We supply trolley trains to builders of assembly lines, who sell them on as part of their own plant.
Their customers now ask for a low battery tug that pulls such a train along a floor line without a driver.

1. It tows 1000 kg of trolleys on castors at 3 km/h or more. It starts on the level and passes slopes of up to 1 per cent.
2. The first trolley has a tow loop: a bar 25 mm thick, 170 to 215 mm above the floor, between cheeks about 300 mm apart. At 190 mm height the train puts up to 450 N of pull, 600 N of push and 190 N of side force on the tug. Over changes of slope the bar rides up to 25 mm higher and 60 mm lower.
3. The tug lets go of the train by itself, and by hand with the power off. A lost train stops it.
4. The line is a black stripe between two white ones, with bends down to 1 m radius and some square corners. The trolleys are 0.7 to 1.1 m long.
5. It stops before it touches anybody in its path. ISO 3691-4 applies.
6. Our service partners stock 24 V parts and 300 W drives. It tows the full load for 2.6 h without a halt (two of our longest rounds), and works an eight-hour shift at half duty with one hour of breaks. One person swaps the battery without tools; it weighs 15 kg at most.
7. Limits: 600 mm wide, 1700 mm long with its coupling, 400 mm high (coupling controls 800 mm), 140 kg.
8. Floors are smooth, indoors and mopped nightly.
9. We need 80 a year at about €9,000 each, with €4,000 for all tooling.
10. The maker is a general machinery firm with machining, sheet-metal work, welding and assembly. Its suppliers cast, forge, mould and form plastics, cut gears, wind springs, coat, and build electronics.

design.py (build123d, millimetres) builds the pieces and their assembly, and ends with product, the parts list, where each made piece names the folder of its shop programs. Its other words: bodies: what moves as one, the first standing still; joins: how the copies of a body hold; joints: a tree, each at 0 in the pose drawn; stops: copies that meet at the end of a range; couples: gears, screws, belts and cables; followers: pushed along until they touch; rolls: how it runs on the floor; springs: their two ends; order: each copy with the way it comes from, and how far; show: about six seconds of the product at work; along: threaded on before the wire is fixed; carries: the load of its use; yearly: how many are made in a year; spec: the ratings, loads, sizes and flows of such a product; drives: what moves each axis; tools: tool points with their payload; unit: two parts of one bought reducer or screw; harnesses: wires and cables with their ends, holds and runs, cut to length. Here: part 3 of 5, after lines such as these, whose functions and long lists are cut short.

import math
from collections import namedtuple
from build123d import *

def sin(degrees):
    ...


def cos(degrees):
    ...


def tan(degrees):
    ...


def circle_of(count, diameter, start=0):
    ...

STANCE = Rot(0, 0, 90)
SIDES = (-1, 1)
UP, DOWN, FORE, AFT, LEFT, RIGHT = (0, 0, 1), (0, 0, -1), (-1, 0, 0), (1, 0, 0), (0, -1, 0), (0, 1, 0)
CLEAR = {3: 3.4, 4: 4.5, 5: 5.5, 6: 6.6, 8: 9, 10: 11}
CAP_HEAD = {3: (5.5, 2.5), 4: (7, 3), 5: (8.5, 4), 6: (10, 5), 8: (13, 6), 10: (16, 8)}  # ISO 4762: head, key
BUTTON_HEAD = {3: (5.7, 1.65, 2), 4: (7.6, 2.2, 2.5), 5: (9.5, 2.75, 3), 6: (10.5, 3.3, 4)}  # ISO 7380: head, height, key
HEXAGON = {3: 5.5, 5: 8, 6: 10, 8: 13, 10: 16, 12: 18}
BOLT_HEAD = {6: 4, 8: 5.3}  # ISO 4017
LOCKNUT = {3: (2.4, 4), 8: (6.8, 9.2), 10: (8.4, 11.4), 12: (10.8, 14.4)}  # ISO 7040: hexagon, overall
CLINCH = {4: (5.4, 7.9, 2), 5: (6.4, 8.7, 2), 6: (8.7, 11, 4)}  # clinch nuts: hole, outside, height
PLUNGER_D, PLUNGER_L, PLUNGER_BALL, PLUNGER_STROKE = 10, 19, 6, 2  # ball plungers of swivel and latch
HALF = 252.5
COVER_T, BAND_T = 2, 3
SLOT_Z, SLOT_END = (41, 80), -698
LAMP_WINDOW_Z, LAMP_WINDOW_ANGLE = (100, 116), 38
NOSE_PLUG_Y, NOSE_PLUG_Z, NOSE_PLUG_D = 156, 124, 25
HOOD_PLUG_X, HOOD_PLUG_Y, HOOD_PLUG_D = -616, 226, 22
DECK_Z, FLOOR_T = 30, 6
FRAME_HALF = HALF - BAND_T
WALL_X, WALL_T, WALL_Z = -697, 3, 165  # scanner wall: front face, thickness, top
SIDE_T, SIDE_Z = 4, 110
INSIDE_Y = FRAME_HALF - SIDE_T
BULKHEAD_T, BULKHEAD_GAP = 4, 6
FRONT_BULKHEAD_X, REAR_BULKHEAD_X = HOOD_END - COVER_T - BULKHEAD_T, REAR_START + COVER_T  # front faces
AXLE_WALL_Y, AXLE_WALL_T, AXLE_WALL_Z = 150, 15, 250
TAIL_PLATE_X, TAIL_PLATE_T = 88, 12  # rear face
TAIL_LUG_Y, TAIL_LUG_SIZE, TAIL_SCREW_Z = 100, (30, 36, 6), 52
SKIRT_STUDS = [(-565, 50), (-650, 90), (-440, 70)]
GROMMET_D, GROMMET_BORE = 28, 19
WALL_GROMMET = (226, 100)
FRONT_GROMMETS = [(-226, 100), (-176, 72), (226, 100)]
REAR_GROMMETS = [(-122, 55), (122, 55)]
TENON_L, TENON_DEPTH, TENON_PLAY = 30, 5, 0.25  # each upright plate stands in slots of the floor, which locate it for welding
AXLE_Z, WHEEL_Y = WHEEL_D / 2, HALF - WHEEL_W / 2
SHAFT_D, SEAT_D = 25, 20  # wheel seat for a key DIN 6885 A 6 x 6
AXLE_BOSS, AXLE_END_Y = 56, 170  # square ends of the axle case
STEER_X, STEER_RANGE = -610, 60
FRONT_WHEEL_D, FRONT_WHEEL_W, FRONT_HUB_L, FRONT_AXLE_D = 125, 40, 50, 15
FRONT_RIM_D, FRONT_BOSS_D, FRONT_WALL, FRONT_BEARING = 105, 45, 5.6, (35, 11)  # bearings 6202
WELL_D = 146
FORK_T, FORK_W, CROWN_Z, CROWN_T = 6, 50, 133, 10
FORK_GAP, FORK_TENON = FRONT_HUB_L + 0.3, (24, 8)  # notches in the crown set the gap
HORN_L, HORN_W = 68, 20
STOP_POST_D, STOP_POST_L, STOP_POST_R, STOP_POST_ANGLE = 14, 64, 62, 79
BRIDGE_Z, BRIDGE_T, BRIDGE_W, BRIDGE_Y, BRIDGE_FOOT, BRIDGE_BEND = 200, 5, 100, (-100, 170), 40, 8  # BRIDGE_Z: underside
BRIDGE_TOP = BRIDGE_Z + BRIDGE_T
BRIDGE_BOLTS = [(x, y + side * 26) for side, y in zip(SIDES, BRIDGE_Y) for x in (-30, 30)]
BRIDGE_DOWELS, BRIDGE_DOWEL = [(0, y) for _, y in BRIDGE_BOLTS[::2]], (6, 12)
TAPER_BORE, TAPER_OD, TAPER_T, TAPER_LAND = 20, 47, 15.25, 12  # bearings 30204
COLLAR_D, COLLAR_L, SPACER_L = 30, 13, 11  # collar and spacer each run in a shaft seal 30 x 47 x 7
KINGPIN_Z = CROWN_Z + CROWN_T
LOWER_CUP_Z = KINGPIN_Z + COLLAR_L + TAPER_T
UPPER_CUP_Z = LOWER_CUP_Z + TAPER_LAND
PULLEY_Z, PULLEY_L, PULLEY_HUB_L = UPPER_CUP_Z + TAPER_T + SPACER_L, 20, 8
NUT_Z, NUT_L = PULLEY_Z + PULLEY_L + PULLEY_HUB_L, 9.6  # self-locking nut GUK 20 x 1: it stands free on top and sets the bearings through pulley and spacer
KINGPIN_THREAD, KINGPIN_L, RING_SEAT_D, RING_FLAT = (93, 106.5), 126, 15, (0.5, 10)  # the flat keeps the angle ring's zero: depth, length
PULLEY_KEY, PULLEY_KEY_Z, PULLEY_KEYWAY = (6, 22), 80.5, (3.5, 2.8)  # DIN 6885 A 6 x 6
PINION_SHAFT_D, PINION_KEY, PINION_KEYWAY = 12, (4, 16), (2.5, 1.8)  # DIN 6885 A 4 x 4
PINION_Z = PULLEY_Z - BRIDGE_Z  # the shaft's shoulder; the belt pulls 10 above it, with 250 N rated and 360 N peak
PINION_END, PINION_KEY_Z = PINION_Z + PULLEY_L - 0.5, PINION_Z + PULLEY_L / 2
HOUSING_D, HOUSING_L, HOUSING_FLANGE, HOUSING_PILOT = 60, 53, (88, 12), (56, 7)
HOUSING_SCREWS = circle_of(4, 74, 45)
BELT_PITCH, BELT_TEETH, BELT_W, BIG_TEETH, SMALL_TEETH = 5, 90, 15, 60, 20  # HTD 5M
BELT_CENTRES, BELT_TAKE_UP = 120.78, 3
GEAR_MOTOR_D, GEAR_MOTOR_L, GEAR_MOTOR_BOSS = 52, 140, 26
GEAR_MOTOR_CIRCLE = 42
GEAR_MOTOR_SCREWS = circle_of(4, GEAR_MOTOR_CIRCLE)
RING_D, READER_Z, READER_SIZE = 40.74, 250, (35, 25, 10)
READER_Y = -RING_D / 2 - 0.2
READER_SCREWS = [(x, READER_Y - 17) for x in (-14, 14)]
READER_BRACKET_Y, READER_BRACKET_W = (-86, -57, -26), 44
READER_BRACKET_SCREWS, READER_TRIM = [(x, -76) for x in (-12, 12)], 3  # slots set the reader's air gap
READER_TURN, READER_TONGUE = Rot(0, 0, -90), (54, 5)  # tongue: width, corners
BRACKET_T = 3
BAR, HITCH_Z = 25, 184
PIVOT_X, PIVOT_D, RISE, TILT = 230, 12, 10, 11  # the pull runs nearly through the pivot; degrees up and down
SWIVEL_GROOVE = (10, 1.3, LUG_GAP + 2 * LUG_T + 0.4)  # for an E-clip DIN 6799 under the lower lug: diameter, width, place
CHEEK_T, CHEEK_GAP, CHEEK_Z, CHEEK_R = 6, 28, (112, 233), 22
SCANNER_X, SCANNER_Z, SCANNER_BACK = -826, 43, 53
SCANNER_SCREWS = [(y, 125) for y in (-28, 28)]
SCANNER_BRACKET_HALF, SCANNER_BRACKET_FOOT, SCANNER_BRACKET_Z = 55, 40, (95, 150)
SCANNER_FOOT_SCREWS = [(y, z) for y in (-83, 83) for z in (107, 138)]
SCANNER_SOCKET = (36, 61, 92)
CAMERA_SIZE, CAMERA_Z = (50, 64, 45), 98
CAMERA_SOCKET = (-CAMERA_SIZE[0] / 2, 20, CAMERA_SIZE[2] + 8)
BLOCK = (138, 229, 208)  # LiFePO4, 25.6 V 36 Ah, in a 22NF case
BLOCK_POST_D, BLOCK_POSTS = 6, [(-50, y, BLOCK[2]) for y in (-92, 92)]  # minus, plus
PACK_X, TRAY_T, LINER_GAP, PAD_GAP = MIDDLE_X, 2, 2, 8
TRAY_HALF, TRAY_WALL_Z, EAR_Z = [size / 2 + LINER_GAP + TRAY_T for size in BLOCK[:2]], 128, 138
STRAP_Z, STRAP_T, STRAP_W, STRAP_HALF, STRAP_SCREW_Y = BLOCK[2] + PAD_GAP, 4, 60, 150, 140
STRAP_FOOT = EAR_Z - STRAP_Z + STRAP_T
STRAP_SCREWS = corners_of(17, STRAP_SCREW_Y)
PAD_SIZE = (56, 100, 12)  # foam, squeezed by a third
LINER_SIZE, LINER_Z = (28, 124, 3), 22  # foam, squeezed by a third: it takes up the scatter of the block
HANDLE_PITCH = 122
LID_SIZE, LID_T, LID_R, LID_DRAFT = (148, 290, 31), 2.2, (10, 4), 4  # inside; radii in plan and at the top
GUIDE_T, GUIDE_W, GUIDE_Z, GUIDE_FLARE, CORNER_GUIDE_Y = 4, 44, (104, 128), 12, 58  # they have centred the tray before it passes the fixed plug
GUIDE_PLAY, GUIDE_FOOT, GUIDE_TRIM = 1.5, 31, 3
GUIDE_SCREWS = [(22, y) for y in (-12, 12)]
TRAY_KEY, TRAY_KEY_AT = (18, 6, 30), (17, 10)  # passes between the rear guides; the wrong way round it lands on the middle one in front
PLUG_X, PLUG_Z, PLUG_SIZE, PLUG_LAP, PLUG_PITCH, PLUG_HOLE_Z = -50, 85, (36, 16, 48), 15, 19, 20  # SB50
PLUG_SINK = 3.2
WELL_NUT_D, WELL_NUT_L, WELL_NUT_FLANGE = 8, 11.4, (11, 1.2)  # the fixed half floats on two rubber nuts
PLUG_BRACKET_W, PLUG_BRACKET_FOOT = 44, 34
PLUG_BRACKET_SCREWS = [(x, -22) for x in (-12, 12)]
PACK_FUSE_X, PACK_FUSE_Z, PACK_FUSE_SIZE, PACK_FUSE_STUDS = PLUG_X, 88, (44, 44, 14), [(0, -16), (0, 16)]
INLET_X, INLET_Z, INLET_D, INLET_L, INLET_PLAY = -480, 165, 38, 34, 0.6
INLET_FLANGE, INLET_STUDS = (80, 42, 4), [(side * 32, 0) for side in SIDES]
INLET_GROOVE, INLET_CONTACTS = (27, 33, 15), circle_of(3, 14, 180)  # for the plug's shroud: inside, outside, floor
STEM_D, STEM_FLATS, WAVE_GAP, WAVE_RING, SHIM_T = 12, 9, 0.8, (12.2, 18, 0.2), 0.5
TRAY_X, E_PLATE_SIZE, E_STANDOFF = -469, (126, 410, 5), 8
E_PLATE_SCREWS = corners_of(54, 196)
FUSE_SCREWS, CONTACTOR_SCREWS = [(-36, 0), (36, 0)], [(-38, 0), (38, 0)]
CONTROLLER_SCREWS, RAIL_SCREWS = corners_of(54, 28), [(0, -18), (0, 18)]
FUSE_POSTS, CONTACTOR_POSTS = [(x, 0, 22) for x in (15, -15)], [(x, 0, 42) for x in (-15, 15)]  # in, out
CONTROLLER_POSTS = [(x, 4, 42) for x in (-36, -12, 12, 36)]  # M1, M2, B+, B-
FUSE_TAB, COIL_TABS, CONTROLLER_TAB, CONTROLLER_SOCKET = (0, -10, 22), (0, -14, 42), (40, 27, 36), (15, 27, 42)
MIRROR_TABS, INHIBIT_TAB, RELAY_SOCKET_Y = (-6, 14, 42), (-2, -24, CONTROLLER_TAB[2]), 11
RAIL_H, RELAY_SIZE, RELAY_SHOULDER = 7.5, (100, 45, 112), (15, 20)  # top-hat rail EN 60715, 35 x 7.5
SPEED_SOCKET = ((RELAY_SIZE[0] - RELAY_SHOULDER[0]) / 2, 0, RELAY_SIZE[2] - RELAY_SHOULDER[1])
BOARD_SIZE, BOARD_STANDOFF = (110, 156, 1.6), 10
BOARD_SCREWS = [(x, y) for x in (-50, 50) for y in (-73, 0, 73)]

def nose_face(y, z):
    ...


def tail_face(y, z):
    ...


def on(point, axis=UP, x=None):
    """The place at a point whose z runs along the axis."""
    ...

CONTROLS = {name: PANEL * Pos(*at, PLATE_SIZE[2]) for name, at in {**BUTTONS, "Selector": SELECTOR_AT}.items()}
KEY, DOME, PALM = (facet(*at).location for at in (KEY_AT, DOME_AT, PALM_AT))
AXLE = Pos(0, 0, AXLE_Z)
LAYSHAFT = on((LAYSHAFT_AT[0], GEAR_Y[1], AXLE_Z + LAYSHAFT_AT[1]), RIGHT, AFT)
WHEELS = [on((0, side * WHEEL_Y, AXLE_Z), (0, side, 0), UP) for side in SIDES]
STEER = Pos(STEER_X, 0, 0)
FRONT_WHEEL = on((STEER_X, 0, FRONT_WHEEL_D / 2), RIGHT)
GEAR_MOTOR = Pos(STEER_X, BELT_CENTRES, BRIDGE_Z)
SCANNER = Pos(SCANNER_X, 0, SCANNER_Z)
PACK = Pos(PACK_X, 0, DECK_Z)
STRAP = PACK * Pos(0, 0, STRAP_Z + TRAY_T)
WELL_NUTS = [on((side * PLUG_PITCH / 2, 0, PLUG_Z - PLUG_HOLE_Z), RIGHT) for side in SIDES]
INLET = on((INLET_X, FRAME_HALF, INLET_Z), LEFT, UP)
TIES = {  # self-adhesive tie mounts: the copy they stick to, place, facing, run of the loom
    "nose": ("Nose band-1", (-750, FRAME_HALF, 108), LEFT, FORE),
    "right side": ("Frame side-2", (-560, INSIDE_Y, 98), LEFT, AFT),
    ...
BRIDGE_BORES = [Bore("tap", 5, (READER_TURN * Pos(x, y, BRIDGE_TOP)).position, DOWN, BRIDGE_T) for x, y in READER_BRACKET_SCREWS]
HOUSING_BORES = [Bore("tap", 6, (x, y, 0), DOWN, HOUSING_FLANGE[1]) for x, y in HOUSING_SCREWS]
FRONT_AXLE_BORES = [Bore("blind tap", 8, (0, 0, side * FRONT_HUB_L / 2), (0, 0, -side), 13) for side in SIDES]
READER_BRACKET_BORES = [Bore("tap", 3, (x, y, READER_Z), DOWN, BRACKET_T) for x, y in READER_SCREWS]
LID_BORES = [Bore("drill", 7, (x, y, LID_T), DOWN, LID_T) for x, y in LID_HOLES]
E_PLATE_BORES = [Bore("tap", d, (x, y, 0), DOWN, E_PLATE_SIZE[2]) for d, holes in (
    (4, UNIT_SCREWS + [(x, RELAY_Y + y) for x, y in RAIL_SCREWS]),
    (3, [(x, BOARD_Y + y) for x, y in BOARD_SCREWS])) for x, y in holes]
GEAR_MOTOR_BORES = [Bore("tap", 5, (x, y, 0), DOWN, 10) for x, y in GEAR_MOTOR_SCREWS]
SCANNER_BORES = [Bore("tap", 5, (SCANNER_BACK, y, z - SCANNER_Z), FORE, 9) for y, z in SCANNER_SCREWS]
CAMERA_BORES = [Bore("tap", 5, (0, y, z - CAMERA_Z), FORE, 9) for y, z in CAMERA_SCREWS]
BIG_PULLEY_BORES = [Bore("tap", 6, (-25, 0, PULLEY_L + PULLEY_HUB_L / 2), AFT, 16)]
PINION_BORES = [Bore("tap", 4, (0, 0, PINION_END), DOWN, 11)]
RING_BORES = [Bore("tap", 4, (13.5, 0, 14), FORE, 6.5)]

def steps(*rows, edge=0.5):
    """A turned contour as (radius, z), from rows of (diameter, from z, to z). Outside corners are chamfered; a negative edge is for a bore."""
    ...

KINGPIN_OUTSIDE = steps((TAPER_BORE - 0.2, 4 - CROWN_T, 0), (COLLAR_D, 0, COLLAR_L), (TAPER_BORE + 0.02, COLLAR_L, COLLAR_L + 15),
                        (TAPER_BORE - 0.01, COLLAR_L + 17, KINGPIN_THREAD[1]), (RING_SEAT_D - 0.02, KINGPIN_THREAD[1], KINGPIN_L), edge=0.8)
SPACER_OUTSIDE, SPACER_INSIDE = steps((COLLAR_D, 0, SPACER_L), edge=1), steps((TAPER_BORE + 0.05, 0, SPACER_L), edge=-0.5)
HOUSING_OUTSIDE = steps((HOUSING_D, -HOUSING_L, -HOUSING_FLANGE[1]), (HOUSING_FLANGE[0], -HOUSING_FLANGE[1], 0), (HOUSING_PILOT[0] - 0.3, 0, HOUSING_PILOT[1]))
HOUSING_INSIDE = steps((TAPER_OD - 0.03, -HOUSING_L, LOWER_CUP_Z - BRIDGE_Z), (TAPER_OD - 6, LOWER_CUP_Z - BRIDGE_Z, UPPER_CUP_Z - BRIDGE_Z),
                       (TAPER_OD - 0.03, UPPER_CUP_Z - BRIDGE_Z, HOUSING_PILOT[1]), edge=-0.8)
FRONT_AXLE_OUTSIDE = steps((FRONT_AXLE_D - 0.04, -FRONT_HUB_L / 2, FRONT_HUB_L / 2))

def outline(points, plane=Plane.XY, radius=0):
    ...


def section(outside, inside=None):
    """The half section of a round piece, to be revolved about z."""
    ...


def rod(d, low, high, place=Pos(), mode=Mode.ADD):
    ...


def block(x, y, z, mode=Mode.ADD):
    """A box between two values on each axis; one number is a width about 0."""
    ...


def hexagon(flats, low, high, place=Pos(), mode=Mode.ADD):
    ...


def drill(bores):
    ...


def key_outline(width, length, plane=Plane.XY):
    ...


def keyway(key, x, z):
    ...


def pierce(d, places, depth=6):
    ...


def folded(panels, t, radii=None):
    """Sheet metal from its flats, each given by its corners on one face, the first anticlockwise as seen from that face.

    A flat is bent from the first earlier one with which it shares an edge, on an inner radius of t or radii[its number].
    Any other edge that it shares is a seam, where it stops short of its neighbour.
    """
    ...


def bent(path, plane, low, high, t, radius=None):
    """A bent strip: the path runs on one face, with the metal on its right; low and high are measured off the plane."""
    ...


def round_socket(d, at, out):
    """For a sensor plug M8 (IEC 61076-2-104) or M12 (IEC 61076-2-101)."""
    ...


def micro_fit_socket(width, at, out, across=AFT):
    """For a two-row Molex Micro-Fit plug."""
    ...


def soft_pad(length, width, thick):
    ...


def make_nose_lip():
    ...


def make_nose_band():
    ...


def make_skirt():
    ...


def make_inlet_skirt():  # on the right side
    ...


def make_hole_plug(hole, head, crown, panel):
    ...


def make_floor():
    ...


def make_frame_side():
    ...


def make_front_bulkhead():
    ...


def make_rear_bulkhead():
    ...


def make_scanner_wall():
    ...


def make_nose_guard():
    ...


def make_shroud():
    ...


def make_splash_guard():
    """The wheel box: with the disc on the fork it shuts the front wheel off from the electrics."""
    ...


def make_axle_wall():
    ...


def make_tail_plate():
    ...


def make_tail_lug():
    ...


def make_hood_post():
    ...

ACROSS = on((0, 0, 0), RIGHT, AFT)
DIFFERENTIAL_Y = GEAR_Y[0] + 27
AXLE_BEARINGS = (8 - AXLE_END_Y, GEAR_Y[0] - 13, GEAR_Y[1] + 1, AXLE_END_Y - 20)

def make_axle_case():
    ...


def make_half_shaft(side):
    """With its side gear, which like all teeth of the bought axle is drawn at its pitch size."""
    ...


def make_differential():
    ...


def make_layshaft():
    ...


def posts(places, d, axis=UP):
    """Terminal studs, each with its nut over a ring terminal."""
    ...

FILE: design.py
# Steering

def make_steering_bridge():
    (left, right), foot = BRIDGE_Y, DECK_Z + BRIDGE_T
    reach, (width, corner) = -READER_BRACKET_Y[0], READER_TONGUE
    with BuildPart() as bridge:
        add(bent([(left - BRIDGE_FOOT, foot), (left, foot), (left, BRIDGE_TOP), (right, BRIDGE_TOP), (right, foot), (right + BRIDGE_FOOT, foot)],
                 Plane.YZ, -BRIDGE_W / 2, BRIDGE_W / 2, BRIDGE_T, BRIDGE_BEND))
        with BuildSketch(Plane.XY.offset(BRIDGE_Z)) as tongue:
            Rectangle(BRIDGE_W, BRIDGE_W)
            Rectangle(reach, width, align=(Align.MAX, Align.CENTER))
            fillet(tongue.vertices().filter_by(lambda v: abs(v.Y) < width / 2 + 1), corner)
        extrude(amount=BRIDGE_T)
        with BuildSketch(Plane.XY.offset(BRIDGE_Z)):
            Circle(HOUSING_PILOT[0] / 2)
            with Locations(*HOUSING_SCREWS):
                Circle(CLEAR[6] / 2)
            with Locations((0, BELT_CENTRES - 0.5)):  # the gear motor slides to tension the belt
                SlotCenterToCenter(BELT_TAKE_UP, GEAR_MOTOR_BOSS + 0.4, rotation=90)
                SlotCenterToCenter(BELT_TAKE_UP + GEAR_MOTOR_CIRCLE, CLEAR[5], rotation=90)
                with Locations(*GEAR_MOTOR_SCREWS[::2]):
                    SlotCenterToCenter(BELT_TAKE_UP, CLEAR[5], rotation=90)
        extrude(amount=BRIDGE_T, mode=Mode.SUBTRACT)
        pierce(CLEAR[6] + 0.9, [Pos(*at, DECK_Z) for at in BRIDGE_BOLTS])
        with BuildSketch(Plane.XY.offset(DECK_Z)):  # a hole and a slot for the dowels
            with Locations(BRIDGE_DOWELS[0]):
                Circle(BRIDGE_DOWEL[0] / 2 + 0.1)
            with Locations(BRIDGE_DOWELS[1]):
                SlotCenterToCenter(2, BRIDGE_DOWEL[0] + 0.2, rotation=90)
        extrude(amount=BRIDGE_T, mode=Mode.SUBTRACT)
        drill(BRIDGE_BORES)
    return bridge.part


def make_stop_post():
    with BuildPart() as post:
        rod(STOP_POST_D, -STOP_POST_L, 0)
    return post.part


def make_kingpin_housing():
    with BuildPart() as housing:
        revolve(section(HOUSING_OUTSIDE, HOUSING_INSIDE))
        drill(HOUSING_BORES)
    return housing.part


def make_kingpin():
    with BuildPart() as kingpin:
        revolve(section(KINGPIN_OUTSIDE))
        keyway(PULLEY_KEY, TAPER_BORE / 2 - PULLEY_KEYWAY[0], PULLEY_KEY_Z)
        block((RING_SEAT_D / 2 - RING_FLAT[0], RING_SEAT_D), RING_SEAT_D, (KINGPIN_L - RING_FLAT[1], KINGPIN_L), Mode.SUBTRACT)
    return kingpin.part


def make_kingpin_spacer():
    with BuildPart() as spacer:
        revolve(section(SPACER_OUTSIDE, SPACER_INSIDE))
    return spacer.part


def make_fork_crown():
    with BuildPart() as crown:
        with BuildSketch():
            RectangleRounded(FORK_W + 6, FRONT_HUB_L + 2 * FORK_T + 14, 4)
            RectangleRounded(HORN_L, HORN_W, 2, align=(Align.MIN, Align.CENTER))  # the horn meets the stop posts
            Circle(TAPER_BORE / 2 + 0.05, mode=Mode.SUBTRACT)
        extrude(amount=CROWN_T)
        for side in SIDES:
            block(FORK_TENON[0] + TENON_PLAY, (side * FORK_GAP / 2, side * FORK_GAP), (0, CROWN_T), Mode.SUBTRACT)
    return crown.part


def make_fork_disc():
    """Turns with the fork as the lid of the wheel box."""
    with BuildPart() as disc:
        with BuildSketch():
            Circle(WELL_D / 2 + COVER_T)
            Circle(TAPER_BORE / 2, mode=Mode.SUBTRACT)
            with GridLocations(0, FORK_GAP + FORK_T, 1, 2):
                Rectangle(FORK_TENON[0] + TENON_PLAY, FORK_T + TENON_PLAY, mode=Mode.SUBTRACT)
        extrude(amount=-COVER_T)
    return disc.part


def make_fork_leg():
    top = CROWN_Z - COVER_T - FRONT_WHEEL_D / 2
    with BuildPart() as leg:
        with BuildSketch(Plane.XZ) as side:
            Polygon((-15, -16), (15, -16), (FORK_W / 2, top), (-FORK_W / 2, top), align=None)
            fillet(side.vertices().group_by(Axis.Y)[0], 12)
            Circle(8.4 / 2, mode=Mode.SUBTRACT)
        extrude(amount=FORK_T / 2, both=True)
        block(FORK_TENON[0], FORK_T, (top, top + FORK_TENON[1]))
    return leg.part


def make_front_axle():
    with BuildPart() as axle:
        revolve(section(FRONT_AXLE_OUTSIDE))
        drill(FRONT_AXLE_BORES)
    return axle.part


def make_front_wheel_centre():
    inside, (seat, wide) = FRONT_RIM_D / 2 - FRONT_WALL, FRONT_BEARING
    with BuildPart() as centre:
        with Locations((0, 0, FRONT_HUB_L / 2)):
            Cylinder(FRONT_RIM_D / 2, FRONT_WHEEL_W)
            Cylinder(inside, FRONT_WHEEL_W, mode=Mode.SUBTRACT)
            Cylinder(inside + 0.1, FRONT_WALL)  # web
            with PolarLocations((inside + FRONT_BOSS_D / 2) / 2, 6):
                Box(inside - FRONT_BOSS_D / 2 + 2, FRONT_WALL * 0.8, FRONT_WHEEL_W * 0.7)
            Cylinder(FRONT_BOSS_D / 2, FRONT_HUB_L - 1)
            Cylinder(seat / 2 - 2, FRONT_HUB_L, mode=Mode.SUBTRACT)
        with Locations((0, 0, (0.5 + wide) / 2), (0, 0, FRONT_HUB_L - (0.5 + wide) / 2)):
            Cylinder(seat / 2, wide + 0.5, mode=Mode.SUBTRACT)  # bearing seats
    return centre.part


def make_front_tread():
    with BuildPart() as tread:
        with Locations((0, 0, FRONT_HUB_L / 2)):
            Cylinder(FRONT_WHEEL_D / 2, FRONT_WHEEL_W)
            fillet(tread.edges(), 3)
            Cylinder(FRONT_RIM_D / 2, FRONT_WHEEL_W, mode=Mode.SUBTRACT)
    return tread.part


def make_front_wheel_bearings():
    (seat, wide), ring = FRONT_BEARING, FRONT_AXLE_D + 5
    with BuildPart() as bearings:
        rod(ring, 0, FRONT_HUB_L)  # inner rings and the spacer tube between them
        with Locations((0, 0, 0.5 + wide / 2), (0, 0, FRONT_HUB_L - 0.5 - wide / 2)):
            Cylinder(seat / 2, wide - 0.6)
            Cylinder(seat / 2 - 2.5, wide, mode=Mode.SUBTRACT)
            Cylinder(seat / 2 - 2.4, wide - 2)  # shields, set back between the rings
            Cylinder(ring / 2, wide)
        rod(FRONT_AXLE_D, 0, FRONT_HUB_L, mode=Mode.SUBTRACT)
    return bearings.part


def make_taper_cup():
    with BuildPart() as cup:
        revolve(section(steps((TAPER_OD, 0, 12), edge=0.8), [(18.2, 0), (21, 12)]))
    return cup.part


def make_taper_cone():
    """The inner ring, with the rollers drawn as the cone that they sweep."""
    with BuildPart() as cone:
        revolve(section([(13.5, 1.25), (13.5, 3), (18.6, 1.9), (20.85, 11.5), (16.5, 12.8), (16.5, TAPER_T)], steps((TAPER_BORE, 1.25, TAPER_T), edge=-1)))
    return cone.part


def make_kingpin_nut():
    with BuildPart() as nut:
        revolve(section([(13, 0), (16, 1.5), (16, 6), (13.5, 6), (13, NUT_L)], [(TAPER_BORE / 2, 0), (TAPER_BORE / 2, NUT_L)]))
        with PolarLocations(16, 4):
            Box(4, 4, 14, mode=Mode.SUBTRACT)
    return nut.part


def pitch_radius(teeth):
    return teeth * BELT_PITCH / math.tau


def make_pulley(teeth, flange, bore, key, key_depth, hub=0, bores=()):
    tip, rim = pitch_radius(teeth) - 0.57, (PULLEY_L - BELT_W - 2) / 2
    with BuildPart() as pulley:
        with BuildSketch(Plane.XY.offset(rim)):
            Circle(tip)
            with PolarLocations(tip, teeth):
                SlotOverall(4.4, 3.2, mode=Mode.SUBTRACT)
        extrude(amount=BELT_W + 2)
        for low in (0, PULLEY_L - rim):
            rod(flange, low, low + rim)
        if hub:
            rod(hub, PULLEY_L, PULLEY_L + PULLEY_HUB_L)
        rod(bore, 0, PULLEY_L + PULLEY_HUB_L, mode=Mode.SUBTRACT)
        block((0, bore / 2 + key_depth), key, (0, PULLEY_L + PULLEY_HUB_L), Mode.SUBTRACT)
        drill(bores)
    return pulley.part


def make_belt():
    """Runs from the large pulley at the origin to the small one on +y."""
    big, small = pitch_radius(BIG_TEETH), pitch_radius(SMALL_TEETH)
    lean = math.asin((big - small) / BELT_CENTRES)
    wrap, run = big * (math.pi / 2 + lean), BELT_CENTRES * math.cos(lean)

    def point(along, out):
        """On the right half: along the pitch line from the large pulley's far side, and outside that line."""
        straight = min(max(along - wrap, 0), run)
        turn = min(along, wrap) / big + max(along - wrap - run, 0) / small
        radius = big + (small - big) * straight / run + out
        return radius * math.sin(turn), BELT_CENTRES * straight / run - radius * math.cos(turn)

    tooth = ((-1.5, -0.58), (-0.9, -2.3), (0.9, -2.3), (1.5, -0.58))
    right = [point(k * BELT_PITCH + along, out) for k in range(BELT_TEETH // 2 + 1) for along, out in tooth][2:-2]
    (x0, y0), (x1, y1) = point(wrap, 1.2), point(wrap + run, 1.2)
    with BuildPart() as belt:
        with BuildSketch():
            with BuildLine():
                ThreePointArc((-x0, y0), (0, -big - 1.2), (x0, y0))
                Line((x0, y0), (x1, y1))
                ThreePointArc((x1, y1), (0, BELT_CENTRES + small + 1.2), (-x1, y1))
                Line((-x1, y1), (-x0, y0))
            make_face()
            Polygon(*right, *[(-x, y) for x, y in right[::-1]], align=None, mode=Mode.SUBTRACT)
        extrude(amount=BELT_W / 2, both=True)
    return belt.part


def make_gear_motor():
    with BuildPart() as motor:
        revolve(section(steps((GEAR_MOTOR_D - 1, -GEAR_MOTOR_L, -65), (GEAR_MOTOR_D, -65, 0), (GEAR_MOTOR_BOSS, 0, 2.5))))
        rod(PINION_SHAFT_D + 3.1, -8, 3, mode=Mode.SUBTRACT)
        drill(GEAR_MOTOR_BORES)
    return motor.part


def make_gear_motor_shaft():
    with BuildPart() as shaft:
        revolve(section(steps((PINION_SHAFT_D + 3, -8, PINION_Z), (PINION_SHAFT_D, PINION_Z, PINION_END), edge=0.3)))
        keyway(PINION_KEY, PINION_SHAFT_D / 2 - PINION_KEYWAY[0], PINION_KEY_Z)
        drill(PINION_BORES)
    return shaft.part


def make_angle_ring():
    with BuildPart() as ring:
        revolve(section(steps((RING_D, 0, 10), (27, 10, 18)), [(RING_SEAT_D / 2, 0), (RING_SEAT_D / 2, 18)]))
        drill(RING_BORES)
    return ring.part


def make_angle_reader():
    length, depth, height = READER_SIZE
    with BuildPart() as reader:
        block(length, (READER_Y - depth, READER_Y), (0, height))
        fillet(reader.edges().filter_by(Axis.Z), 1.5)
        pierce(CLEAR[3], [Pos(*at) for at in READER_SCREWS], height)
    return reader.part


def make_reader_bracket():
    (heel, riser, tip), foot = READER_BRACKET_Y, BRIDGE_TOP + BRACKET_T
    with BuildPart() as bracket:
        add(bent([(heel, foot), (riser, foot), (riser, READER_Z), (tip, READER_Z)], Plane.YZ, -READER_BRACKET_W / 2, READER_BRACKET_W / 2, BRACKET_T))
        with BuildSketch(Plane.XY.offset(BRIDGE_TOP)):
            with Locations(*READER_BRACKET_SCREWS):
                SlotCenterToCenter(READER_TRIM, CLEAR[5], rotation=90)
        extrude(amount=BRACKET_T, mode=Mode.SUBTRACT)
        drill(READER_BRACKET_BORES)
    return bracket.part


# Sensors

def make_scanner():
    with BuildPart() as scanner:
        rod(102, 42, 116)
        block((0, SCANNER_BACK), 102, (42, 116))
        round_socket(12, SCANNER_SOCKET, RIGHT)
        drill(SCANNER_BORES)
    return scanner.part


def make_scanner_optics():
    with BuildPart() as optics:
        revolve(section([(44, 3), (48, 42)]))
    return optics.part


def make_scanner_cap():
    with BuildPart() as cap:
        revolve(section(steps((100, 0, 3), edge=1)))
    return cap.part


def make_scanner_lamps():
    with BuildPart() as lamps:
        with BuildSketch(Plane.XZ.rotated((0, 0, 155))):
            with Locations((51.5, 0)):
                Rectangle(1, 14)
        revolve(revolution_arc=50)
        with PolarLocations(52.5, 5, 160, 50):
            Box(2, 4, 8)
    return lamps.part


def make_scanner_bracket():
    half, face = SCANNER_BRACKET_HALF, SCANNER_X + SCANNER_BACK - WALL_X
    right = [(face, half), (-BRACKET_T, half), (-BRACKET_T, half + SCANNER_BRACKET_FOOT)]
    with BuildPart() as bracket:
        add(bent([(x, -y) for x, y in right[::-1]] + right, Plane.XY, *SCANNER_BRACKET_Z, BRACKET_T))
        pierce(CLEAR[5], [on((face, *at), AFT) for at in SCANNER_SCREWS])
        pierce(CLINCH[5][0], [on((0, *at), AFT) for at in SCANNER_FOOT_SCREWS])
    return bracket.part

def make_line_camera():
    length, width, height = CAMERA_SIZE
    with BuildPart() as camera:
        block((-length, 0), width, (0, height))
        fillet(camera.edges().filter_by(Axis.Z), 4)
        rod(20, -6, 0, Pos(-length / 2, 0))  # lens
        for at in circle_of(6, 34):
            rod(5, -2, 0, Pos(-length / 2, 0) * Pos(*at))  # its lights
        round_socket(8, CAMERA_SOCKET, UP)
        drill(CAMERA_BORES)
    return camera.part


# Battery cassette

def make_battery_tray():
    x, y = TRAY_HALF
    ear, wall, lip = STRAP_W / 2, x - 5, y - 5
    panels = [[(*at, 0) for at in ((-wall, y), (wall, y), (wall, lip - 3), (x, lip - 3), (x, 3 - lip), (wall, 3 - lip), (wall, -y), (-wall, -y), (-wall, 3 - lip), (-x, 3 - lip), (-x, lip - 3), (-wall, lip - 3))]]
    for side in SIDES:
        panels.append([(side * x, v, z) for v, z in ((3 - lip, 0), (lip - 3, 0), (lip - 3, TRAY_WALL_Z), (3 - lip, TRAY_WALL_Z))])
        panels.append([(u, side * y, z) for u, z in ((-wall, 0), (wall, 0), (wall, TRAY_WALL_Z), (ear, TRAY_WALL_Z), (ear, EAR_Z), (-ear, EAR_Z), (-ear, TRAY_WALL_Z), (-wall, TRAY_WALL_Z))])
        panels.append([(u, side * v, EAR_Z) for u, v in ((ear, y), (-ear, y), (-ear, STRAP_HALF), (ear, STRAP_HALF))])
    with BuildPart() as tray:
        add(folded(panels, TRAY_T))
        pierce(CLINCH[5][0], [Pos(*at, EAR_Z) for at in STRAP_SCREWS])
    return tray.part


def make_battery_strap():
    leg = TRAY_HALF[1] + STRAP_T
    right = [(leg, STRAP_T), (leg, STRAP_FOOT), (STRAP_HALF, STRAP_FOOT)]
    with BuildPart() as strap:
        add(bent([(-y, z) for y, z in right[::-1]] + right, Plane.YZ, -STRAP_W / 2, STRAP_W / 2, STRAP_T))
        pierce(CLEAR[5] + 0.5, [Pos(*at, STRAP_FOOT) for at in STRAP_SCREWS])
        pierce(CLINCH[6][0], [Pos(0, side * HANDLE_PITCH / 2) for side in SIDES])
    return strap.part


def make_battery_pad():
    return soft_pad(*PAD_SIZE)


def make_battery_liner():
    return soft_pad(*LINER_SIZE)


def make_battery_block():
    with BuildPart() as battery:
        block(*BLOCK[:2], (0, BLOCK[2]))
        fillet(battery.edges(), 2.5)
        posts(BLOCK_POSTS, BLOCK_POST_D)
    return battery.part


def make_battery_handle():
    end = HANDLE_PITCH / 2
    half = [(end + 10, 0), (end + 10, 8), (end - 8, 8), (end - 14, 42)], [(end - 24, 30), (end - 18, 0)]
    with BuildPart() as handle:
        right = half[1] + half[0]
        extrude(outline(right + [(-y, z) for y, z in right[::-1]], Plane.YZ, 2), 10, both=True)
        pierce(CLEAR[6], [Pos(0, side * end) for side in SIDES], 8)
    return handle.part


def lid_form(wall, trim=0):
    """The lid's inside, grown by a wall and lengthened by what is trimmed off; the origin lies on the strap."""
    length, width, depth = LID_SIZE
    grown = wall + trim * tan(LID_DRAFT)
    with BuildPart() as form:
        with BuildSketch(Plane.XY.offset(-depth - trim)):
            RectangleRounded(length + 2 * grown, width + 2 * grown, LID_R[0] + grown)
        extrude(amount=trim + depth + wall, taper=LID_DRAFT)
        fillet(form.edges().group_by(Axis.Z)[-1], LID_R[1] + wall)
    return form.part


def make_battery_lid():
    """Covers both posts and their leads."""
    outside, inside = lid_form(LID_T), lid_form(0)
    with BuildPart() as lid:
        add(outside)
        add(inside, mode=Mode.SUBTRACT)
        drill(LID_BORES)
    return lid.part


def make_tray_key():
    reach, thick, height = TRAY_KEY
    with BuildPart() as key:
        extrude(outline([(0, 0), (reach, 0), (reach, height / 3), (thick, height), (0, height)], Plane.XZ), thick / 2, both=True)
    return key.part


def make_battery_guide():
    with BuildPart() as guide:
        add(bent([(GUIDE_FOOT, 0), (0, 0), (0, GUIDE_Z[0]), (GUIDE_FLARE, GUIDE_Z[1])], Plane.XZ, -GUIDE_W / 2, GUIDE_W / 2, GUIDE_T))
        with BuildSketch():
            with Locations(*GUIDE_SCREWS):
                SlotCenterToCenter(GUIDE_TRIM, CLEAR[5])
        extrude(amount=GUIDE_T, mode=Mode.SUBTRACT)
    return guide.part


def make_battery_plug():
    """One half of the genderless pair; the origin is the middle of their lap."""
    width, thick, length = PLUG_SIZE
    with BuildPart() as plug:
        block(width, thick, (PLUG_LAP / 2, length - PLUG_LAP / 2))
        block(width, (0.1, thick / 2), PLUG_LAP)
        chamfer(plug.edges().group_by(Axis.Z)[0], 1.5)
        pierce(3.6, [on((side * PLUG_PITCH / 2, 0, PLUG_HOLE_Z), RIGHT) for side in SIDES], thick)
        pierce(9, [on((side * PLUG_PITCH / 2, -thick / 2, PLUG_HOLE_Z), RIGHT) for side in SIDES], PLUG_SINK)
    return plug.part


def make_pack_fuse():
    length, width, height = PACK_FUSE_SIZE
    with BuildPart() as holder:
        block(length, width, (0, height))
        block(length - 6, 16, (height, height + 28))  # cap over the fuse
        fillet(holder.edges().filter_by(Axis.Z), 4)
        pierce(CLEAR[3], [Pos(*at) for at in PACK_FUSE_STUDS], height)
    return holder.part


def make_plug_bracket():
    with BuildPart() as bracket:
        add(bent([(0, PLUG_Z - 10), (0, 0), (-PLUG_BRACKET_FOOT, 0)], Plane.YZ, -PLUG_BRACKET_W / 2, PLUG_BRACKET_W / 2, BRACKET_T))
        pierce(CLEAR[5] + 0.5, [Pos(*at) for at in PLUG_BRACKET_SCREWS])
        pierce(WELL_NUT_D, WELL_NUTS)
    return bracket.part


def make_charging_inlet():
    """Its flange lies behind the skirt, and its nose centres it in the hole. The live contacts are sunk in the insert."""
    inside, outside, floor = INLET_GROOVE
    with BuildPart() as inlet:
        with BuildSketch():
            SlotOverall(*INLET_FLANGE[:2])
        extrude(amount=INLET_FLANGE[2])
        revolve(section(steps((INLET_D, -BAND_T, INLET_L), edge=0.8)))
        rod(outside, -BAND_T, floor, mode=Mode.SUBTRACT)
        rod(inside, 0, floor)
        block((0, outside / 2 + 1), 4, (0, floor))  # key
        pierce(4.5, [Pos(*at) for at in INLET_CONTACTS], floor)
        pierce(7, [Pos(*at) for at in INLET_STUDS])
    return inlet.part


# Electrical plate

def make_electrical_plate():
    with BuildPart() as plate:
        with BuildSketch():
            RectangleRounded(*E_PLATE_SIZE[:2], 5)
            with Locations(*E_PLATE_SCREWS):
                Circle(CLEAR[5] / 2, mode=Mode.SUBTRACT)
        extrude(amount=-E_PLATE_SIZE[2])
        drill(E_PLATE_BORES)
    return plate.part


def make_control_board():
    with BuildPart() as board:
        block(*BOARD_SIZE[:2], (0, BOARD_SIZE[2]))
        pierce(3.2, [Pos(*at) for at in BOARD_SCREWS])
    return board.part


def spade_tabs(at, count=1):
    with Locations(at), GridLocations(10, 0, count, 1):
        Box(6.3, 0.8, 14)


def make_fuse_holder():
    with BuildPart() as holder:
        block(84, 28, (0, 5))
        block(56, 28, (0, FUSE_TAB[2] - 1))
        posts(FUSE_POSTS, 5)
        block(14, 10, (0, FUSE_TAB[2] + 6))  # the bolt-down fuse
        block(18, (8, 12), (0, FUSE_TAB[2] + 8))  # the blade fuse
        spade_tabs(FUSE_TAB)
        pierce(CLEAR[4], [Pos(*at) for at in FUSE_SCREWS])
    return holder.part


def make_contactor():
    with BuildPart() as contactor:
        block(56, 40, (0, COIL_TABS[2] - 3))
        fillet(contactor.edges().filter_by(Axis.Z), 8)
        block(88, 20, (0, 5))
        posts(CONTACTOR_POSTS, 6)
        spade_tabs(COIL_TABS, 2)
        spade_tabs(MIRROR_TABS, 2)
        pierce(CLEAR[4], [Pos(*at) for at in CONTACTOR_SCREWS])
    return contactor.part


def make_traction_controller():
    with BuildPart() as controller:
        block(96, 72, (0, CONTROLLER_TAB[2]))
        fillet(controller.edges().filter_by(Axis.Z), 4)
        block(120, 72, (0, 5))  # its base passes the heat into the plate
        posts(CONTROLLER_POSTS, 5)
        spade_tabs(CONTROLLER_TAB)
        spade_tabs(INHIBIT_TAB)
        micro_fit_socket(10.2, CONTROLLER_SOCKET, UP)
        pierce(CLEAR[4], [Pos(*at) for at in CONTROLLER_SCREWS])
    return controller.part


def make_rail():
    with BuildPart() as rail:
        block(27, 50, (0, RAIL_H))
        block(35, 50, (RAIL_H - 1, RAIL_H))
        block(25, 50, (1, RAIL_H), Mode.SUBTRACT)
        pierce(CLEAR[4], [Pos(*at) for at in RAIL_SCREWS])
    return rail.part


def make_safety_relay():
    length, width, height = RELAY_SIZE
    with BuildPart() as relay:
        block(length, width, (RAIL_H - 4, height - RELAY_SHOULDER[1]))
        block(length - 2 * RELAY_SHOULDER[0], width, (RAIL_H, height))
        block(35.1, width, (RAIL_H - 1.05, RAIL_H), Mode.SUBTRACT)
        block(34, width, (0, RAIL_H), Mode.SUBTRACT)
        with GridLocations(0, 2 * RELAY_SOCKET_Y, 1, 2):
            block(47, 11.4, (height - 6.2, height), Mode.SUBTRACT)  # sockets for its terminal plugs
        with Locations(SPEED_SOCKET):
            block(11.4, 28, (-6.2, 0), Mode.SUBTRACT)
    return relay.part


# Standard parts

def shank(d, length):
    revolve(section([(0.4 * d, -length), (d / 2, 0.1 * d - length), (d / 2, 0)]))


def make_cap_screw(d, length):
    head, key = CAP_HEAD[d]
    with BuildPart() as screw:
        shank(d, length)
        revolve(section([(head / 2, 0), (head / 2, 0.9 * d), (0.45 * head, d)]))
        hexagon(key, 0.45 * d, d, mode=Mode.SUBTRACT)
    return screw.part


def make_button_screw(d, length):
    head, height, key = BUTTON_HEAD[d]
    with BuildPart() as screw:
        with BuildSketch(Plane.XZ):
            with BuildLine():
                Polyline((0.62 * key, height), (0, height), (0, 0), (head / 2, 0), (head / 2, 0.15 * height))
                RadiusArc((head / 2, 0.15 * height), (0.62 * key, height), -0.6 * head)
            make_face()
        revolve()
        shank(d, length)
        hexagon(key, 0.4 * height, height, mode=Mode.SUBTRACT)
    return screw.part


def make_bolt(d, length):
    with BuildPart() as bolt:
        shank(d, length)
        hexagon(HEXAGON[d], 0, BOLT_HEAD[d])
    return bolt.part


def make_set_screw(d, length):
    with BuildPart() as screw:
        shank(d, length)
        hexagon(d / 2, -0.4 * length, 0, mode=Mode.SUBTRACT)
    return screw.part


def make_shoulder_screw(d, length, thread, thread_l):
    with BuildPart() as screw:
        shank(thread, thread_l)
        revolve(section(steps((d - 0.03, 0, length), (d + 6, length, length + d / 2 + 2), edge=0.3)))
        hexagon(d / 2, length + 3, length + d, mode=Mode.SUBTRACT)
    return screw.part


def make_locknut(d):
    body, height = LOCKNUT[d]
    with BuildPart() as nut:
        hexagon(HEXAGON[d], 0, body)
        revolve(section([(0.47 * HEXAGON[d], body), (0.4 * HEXAGON[d], height)]))
        rod(d, 0, height, mode=Mode.SUBTRACT)
    return nut.part


def make_flange_nut():
    with BuildPart() as nut:
        hexagon(HEXAGON[5], 0, 5)
        revolve(section([(5.9, 0), (5.9, 1), (3.9, 1.9)]))
        rod(5, 0, 5, mode=Mode.SUBTRACT)
    return nut.part


def make_clinch_nut(d):
    hole, outside, height = CLINCH[d]
    with BuildPart() as nut:
        rod(outside, 0, height)
        rod(hole, -0.9, 0)
        rod(d, -0.9, height, mode=Mode.SUBTRACT)
    return nut.part


def make_weld_stud(d, length):
    with BuildPart() as stud:
        rod(d + 1.5, 0, 1)
        revolve(section(steps((d, 0, length), edge=0.4)))
    return stud.part


def make_standoff(d, length, tail):
    with BuildPart() as standoff:
        hexagon(HEXAGON[d], 0, length)
        shank(d, tail)
        rod(d, 2, length, mode=Mode.SUBTRACT)
    return standoff.part


def make_ring(bore, outside, width):
    """A washer, plain bush, ball bearing or coil spring."""
    with BuildPart() as ring:
        rod(outside, 0, width)
        rod(bore, 0, width, mode=Mode.SUBTRACT)
    return ring.part


def make_wave_washer():
    bore, outside, t = WAVE_RING
    wave = (WAVE_GAP - t) / 2
    rims = [Edge.make_spline([(d / 2 * cos(a), d / 2 * sin(a), wave + wave * cos(3 * a)) for a in range(0, 360, 10)], periodic=True) for d in (bore, outside)]
    with BuildPart() as washer:
        extrude(Face.make_surface_from_curves(*rims), amount=t, dir=UP)
    return washer.part


def make_flanged_bush():
    with BuildPart() as bush:
        revolve(section([(6.6, -8), (7, -7.2), (7, 0), (10, 0), (10, 1)], [(PIVOT_D / 2 + 0.02, -8), (PIVOT_D / 2 + 0.02, 1)]))
    return bush.part


def make_shaft_seal(shaft, outside=47, width=7):
    r, rim = shaft / 2, outside / 2 + 0.15
    with BuildPart() as seal:
        revolve(outline([(rim, 0), (rim, width), (rim - 2, width), (rim - 2, 2), (r + 2.5, 2), (r + 2.5, 6.5), (r + 1.5, 6.5), (r - 0.5, 5), (r + 1.5, 2), (r + 1.5, 0)], Plane.XZ))
    return seal.part


def make_parallel_key(width, length):
    with BuildPart() as key:
        extrude(key_outline(width, length), width)
        chamfer(key.faces().sort_by(Axis.Z)[0].edges() + key.faces().sort_by(Axis.Z)[-1].edges(), 0.3)
    return key.part


def make_e_clip():
    with BuildPart() as clip:
        rod(20, 0, 1.2)
        rod(SWIVEL_GROOVE[0], 0, 1.2, mode=Mode.SUBTRACT)
        block((0, 11), 8.6, (0, 1.2), Mode.SUBTRACT)
    return clip.part


def make_grommet(panel):
    flange, lip = GROMMET_D + 3, 3
    with BuildPart() as grommet:
        revolve(section(steps((flange, -lip, 0), (GROMMET_D, 0, panel), (flange, panel, panel + lip)), steps((GROMMET_BORE, -lip, panel + lip), edge=-0.5)))
    return grommet.part


def make_well_nut():
    """As its screw has drawn it up, with a bulge behind the bracket."""
    r, (flange, t) = WELL_NUT_D / 2, WELL_NUT_FLANGE
    with BuildPart() as nut:
        revolve(section([(r, -WELL_NUT_L), (r, -BRACKET_T - 3), (r + 0.8, -BRACKET_T - 1), (r + 0.8, -BRACKET_T), (r, -BRACKET_T), (r, 0), (flange / 2, 0), (flange / 2, t)],
                        [(1.5, -WELL_NUT_L), (1.5, t)]))
    return nut.part


def make_dowel(d, length):
    with BuildPart() as dowel:
        revolve(section(steps((d, 0, length))))
    return dowel.part


def make_plunger():
    with BuildPart() as body:
        revolve(section(steps((PLUNGER_D, -PLUNGER_L, 0), edge=0.8)))
        rod(PLUNGER_BALL - 0.1, -0.4, 0, mode=Mode.SUBTRACT)  # rolled in, keeps the ball
        rod(PLUNGER_BALL + 0.1, -12, -0.4, mode=Mode.SUBTRACT)
        block(2 * PLUNGER_D, 1.6, (-PLUNGER_L, 2 - PLUNGER_L), Mode.SUBTRACT)
    return body.part


def make_plunger_ball():
    with BuildPart() as ball:
        with Locations((0, 0, PLUNGER_STROKE - PLUNGER_BALL / 2)):
            Sphere(PLUNGER_BALL / 2)
    return ball.part


def make_tie_mount():
    with BuildPart() as mount:
        block(19, 19, (0, 1.5))
        block(9, 7, (0, 5))
        block(5, 7, (1.5, 3.5), Mode.SUBTRACT)
    return mount.part


def make_legend_plate():
    with BuildPart() as legend:
        with BuildSketch():
            RectangleRounded(18, 27, 1)
        extrude(amount=0.8)
    return legend.part


def over(place, bores, grip):
    """Places for the screws that go into these holes through so much of other pieces."""
    return [place * on(Vector(bore.at) - Vector(bore.along) * grip, -Vector(bore.along)) for bore in bores]


def each(places, piece):
    return [STANCE * place * piece for place in places]


def mirrored(x, y, z):
    return [Pos(x, side * y, z) for side in SIDES]


POSTS = [Pos(HOOD_PLUG_X, 0, 0) * Rot(0, 0, side * 90) for side in SIDES]
TAIL_LUGS = [tail_face(side * TAIL_LUG_Y, TAIL_SCREW_Z).offset(-COVER_T).location for side in SIDES]
AXLE_WALLS = mirrored(0, AXLE_WALL_Y + AXLE_WALL_T / 2, 0)
STUDS = [on((x, side * FRAME_HALF, z), (0, -side, 0)) for side in SIDES for x, z in SKIRT_STUDS]
PLUG_STUDS = [PACK * on((PLUG_X + side * PLUG_PITCH / 2, -TRAY_HALF[1], PLUG_Z + PLUG_HOLE_Z), LEFT) for side in SIDES]
LINERS = [PACK * on((out[0] * (TRAY_HALF[0] - TRAY_T), out[1] * (TRAY_HALF[1] - TRAY_T), LINER_Z), out, UP) for out in (FORE, AFT, LEFT, RIGHT)]
BIG_PULLEY, SMALL_PULLEY, ANGLE_RING = STEER * Pos(0, 0, PULLEY_Z), STEER * Pos(0, BELT_CENTRES, PULLEY_Z), STEER * Pos(0, 0, READER_Z)
PIVOT = on((PIVOT_X, CHEEK_GAP / 2 + CHEEK_T, HITCH_Z), LEFT)
PINION_TOP = SMALL_PULLEY * Pos(0, 0, PULLEY_L)
LID = STRAP * Pos(0, 0, STRAP_T)
SWITCHES = [*CONTROLS.values(), KEY, PALM]
FLIP = Rot(180, 0, 0)

if __name__ == "__main__":
    assembly = Compound(children=[
        STANCE * make_floor(),  # Floor-1
        *each(mirrored(0, INSIDE_Y + SIDE_T / 2, 0), make_frame_side()),  # Frame side
        STANCE * Pos(FRONT_BULKHEAD_X, 0, 0) * make_front_bulkhead(),  # Front bulkhead-1
        STANCE * Pos(REAR_BULKHEAD_X, 0, 0) * make_rear_bulkhead(),  # Rear bulkhead-1
        STANCE * Pos(WALL_X, 0, 0) * make_scanner_wall(),  # Scanner wall-1
        STANCE * Pos(0, 0, SLOT_Z[0]) * make_nose_guard(),  # Nose guard-1
        STANCE * Pos(WALL_X, 0, 0) * make_shroud(),  # Shroud-1
        STANCE * STEER * make_splash_guard(),  # Splash guard-1
        STANCE * make_nose_band(),  # Nose band-1
        STANCE * make_nose_lip(),  # Nose lip-1
        *each(AXLE_WALLS, make_axle_wall()),  # Axle wall
        STANCE * Pos(TAIL_PLATE_X, 0, 0) * make_tail_plate(),  # Tail plate-1
        *each(TAIL_LUGS, make_tail_lug()),  # Tail lug
        *each(POSTS, make_hood_post()),  # Hood post
        *each([nose_face(side * NOSE_PLUG_Y, NOSE_PLUG_Z).location for side in SIDES], make_hole_plug(NOSE_PLUG_D, 30, 1.5, BAND_T)),  # Nose plug
        STANCE * on((WALL_X, *WALL_GROMMET), AFT) * make_grommet(WALL_T),  # Wall grommet-1
        *each([on((x, *at), AFT) for x, holes in ((FRONT_BULKHEAD_X, FRONT_GROMMETS), (REAR_BULKHEAD_X, REAR_GROMMETS)) for at in holes], make_grommet(BULKHEAD_T)),  # Grommet
        *each([on(at, facing, run) for _, at, facing, run in TIES.values()], make_tie_mount()),  # Tie mount
        STANCE * Pos(0, BAND_T / 2 - HALF, 0) * make_skirt(),  # Skirt-1
        STANCE * Pos(0, HALF - BAND_T / 2, 0) * make_inlet_skirt(),  # Inlet skirt-1
        *each(STUDS, make_weld_stud(5, 12)),  # Skirt stud
        *each([place * Pos(0, 0, SIDE_T) for place in STUDS], make_flange_nut()),  # Skirt nut
        STANCE * INLET * make_charging_inlet(),  # Charging inlet-1
        *each([INLET * Pos(*at) for at in INLET_STUDS], make_weld_stud(5, 12)),  # Inlet stud
        *each([INLET * Pos(*at, INLET_FLANGE[2]) for at in INLET_STUDS], make_flange_nut()),  # Inlet nut

        STANCE * Pos(WALL_X, 0, CAMERA_Z) * make_line_camera(),  # Line camera-1
        *each(over(Pos(WALL_X, 0, CAMERA_Z), CAMERA_BORES, WALL_T), make_button_screw(5, 10)),  # Camera screw
        STANCE * Pos(WALL_X, 0, 0) * make_scanner_bracket(),  # Scanner bracket-1
        *each([on((WALL_X - BRACKET_T, *at), FORE) for at in SCANNER_FOOT_SCREWS], make_clinch_nut(5)),  # Scanner bracket nut
        *each([on((WALL_X + WALL_T, *at), AFT) for at in SCANNER_FOOT_SCREWS], make_button_screw(5, 8)),  # Scanner bracket screw
        STANCE * SCANNER * make_scanner(),  # Scanner-1
        STANCE * SCANNER * make_scanner_optics(),  # Scanner optics-1
        STANCE * SCANNER * make_scanner_cap(),  # Scanner cap-1
        STANCE * Pos(SCANNER_X, 0, sum(LAMP_WINDOW_Z) / 2) * make_scanner_lamps(),  # Scanner lamps-1
        *each(over(SCANNER, SCANNER_BORES, BRACKET_T), make_button_screw(5, 10)),  # Scanner screw

        STANCE * STEER * make_steering_bridge(),  # Steering bridge-1
        *each(mirrored(STEER_X + STOP_POST_R * cos(STOP_POST_ANGLE), STOP_POST_R * sin(STOP_POST_ANGLE), BRIDGE_Z), make_stop_post()),  # Stop post
        *each([STEER * Pos(*at, DECK_Z + BRIDGE_T) for at in BRIDGE_BOLTS], make_cap_screw(6, 12)),  # Bridge screw
        *each([STEER * Pos(*at, DECK_Z - FLOOR_T) for at in BRIDGE_DOWELS], make_dowel(*BRIDGE_DOWEL)),  # Bridge dowel
        STANCE * STEER * Pos(0, 0, BRIDGE_Z) * make_kingpin_housing(),  # Kingpin housing-1
        *each(over(STEER * Pos(0, 0, BRIDGE_Z), HOUSING_BORES, BRIDGE_T), make_button_screw(6, 16)),  # Housing screw
        STANCE * STEER * Pos(0, 0, KINGPIN_Z) * make_kingpin(),  # Kingpin-1
        STANCE * STEER * Pos(0, 0, CROWN_Z) * make_fork_crown(),  # Fork crown-1
        STANCE * STEER * Pos(0, 0, CROWN_Z) * make_fork_disc(),  # Fork disc-1
        *each(mirrored(STEER_X, (FORK_GAP + FORK_T) / 2, FRONT_WHEEL_D / 2), make_fork_leg()),  # Fork leg
        *each([STEER * Pos(0, 0, LOWER_CUP_Z) * FLIP, STEER * Pos(0, 0, UPPER_CUP_Z)], make_taper_cup()),  # Taper cup
        *each([STEER * Pos(0, 0, LOWER_CUP_Z) * FLIP, STEER * Pos(0, 0, UPPER_CUP_Z)], make_taper_cone()),  # Taper cone
        *each([STEER * Pos(0, 0, BRIDGE_Z - HOUSING_L), STEER * Pos(0, 0, BRIDGE_Z + HOUSING_PILOT[1]) * FLIP], make_shaft_seal(COLLAR_D)),  # Kingpin seal
        STANCE * STEER * Pos(0, 0, UPPER_CUP_Z + TAPER_T) * make_kingpin_spacer(),  # Kingpin spacer-1
        STANCE * STEER * Pos(0, 0, NUT_Z) * make_kingpin_nut(),  # Kingpin nut-1
        STANCE * FRONT_WHEEL * make_front_axle(),  # Front axle-1
        *each(over(FRONT_WHEEL, FRONT_AXLE_BORES, FORK_T + (FORK_GAP - FRONT_HUB_L) / 2), make_cap_screw(8, 16)),  # Front axle screw
        STANCE * FRONT_WHEEL * Pos(0, 0, -FRONT_HUB_L / 2) * make_front_wheel_bearings(),  # Front wheel bearings-1
        STANCE * FRONT_WHEEL * Pos(0, 0, -FRONT_HUB_L / 2) * make_front_wheel_centre(),  # Front wheel centre-1
        STANCE * FRONT_WHEEL * Pos(0, 0, -FRONT_HUB_L / 2) * make_front_tread(),  # Front tread-1
        STANCE * GEAR_MOTOR * make_gear_motor(),  # Steering motor-1
        STANCE * GEAR_MOTOR * make_gear_motor_shaft(),  # Steering motor shaft-1
        *each(over(GEAR_MOTOR, GEAR_MOTOR_BORES, BRIDGE_T), make_button_screw(5, 12)),  # Steering motor screw
        STANCE * STEER * Pos(TAPER_BORE / 2 - PULLEY_KEYWAY[0], 0, KINGPIN_Z + PULLEY_KEY_Z) * Rot(0, 90, 0) * make_parallel_key(*PULLEY_KEY),  # Pulley key-1
        STANCE * BIG_PULLEY * make_pulley(BIG_TEETH, 99, TAPER_BORE, PULLEY_KEY[0], PULLEY_KEYWAY[1], 50, BIG_PULLEY_BORES),  # Large pulley-1
        *each(over(BIG_PULLEY, BIG_PULLEY_BORES, -3), make_set_screw(6, 12)),  # Large set screw
        STANCE * GEAR_MOTOR * Pos(PINION_SHAFT_D / 2 - PINION_KEYWAY[0], 0, PINION_KEY_Z) * Rot(0, 90, 0) * make_parallel_key(*PINION_KEY),  # Pinion key-1
        STANCE * SMALL_PULLEY * make_pulley(SMALL_TEETH, 36, PINION_SHAFT_D, PINION_KEY[0], PINION_KEYWAY[1]),  # Small pulley-1
        STANCE * PINION_TOP * make_ring(4.3, 20, 1.5),  # Pinion washer-1
        STANCE * PINION_TOP * Pos(0, 0, 1.5) * make_cap_screw(4, 10),  # Pinion screw-1
        STANCE * BIG_PULLEY * Pos(0, 0, PULLEY_L / 2) * make_belt(),  # Belt-1
        STANCE * ANGLE_RING * make_angle_ring(),  # Angle ring-1
        *each(over(ANGLE_RING, RING_BORES, -1 - RING_FLAT[0]), make_set_screw(4, 5)),  # Set screw
        STANCE * STEER * READER_TURN * make_reader_bracket(),  # Reader bracket-1
        *each(over(STEER, BRIDGE_BORES, BRACKET_T), make_button_screw(5, 8)),  # Reader bracket screw
        STANCE * ANGLE_RING * READER_TURN * make_angle_reader(),  # Angle reader-1
        *each(over(STEER * READER_TURN, READER_BRACKET_BORES, READER_SIZE[2]), make_cap_screw(3, 14)),  # Reader screw

        STANCE * AXLE * make_axle_case(),  # Axle case-1
        *each([AXLE * ACROSS * Pos(0, 0, y) for y in AXLE_BEARINGS], make_ring(SHAFT_D, 47, 12)),  # Axle bearing
        *each([on((0, side * AXLE_END_Y, AXLE_Z), (0, -side, 0)) for side in SIDES], make_shaft_seal(SHAFT_D)),  # Axle seal
        STANCE * WHEELS[0] * make_half_shaft(-1),  # Left half shaft-1
        STANCE * WHEELS[1] * make_half_shaft(1),  # Right half shaft-1
        STANCE * AXLE * ACROSS * Pos(0, 0, DIFFERENTIAL_Y) * make_differential(),  # Differential-1

        STANCE * LAYSHAFT * make_layshaft(),  # Layshaft-1
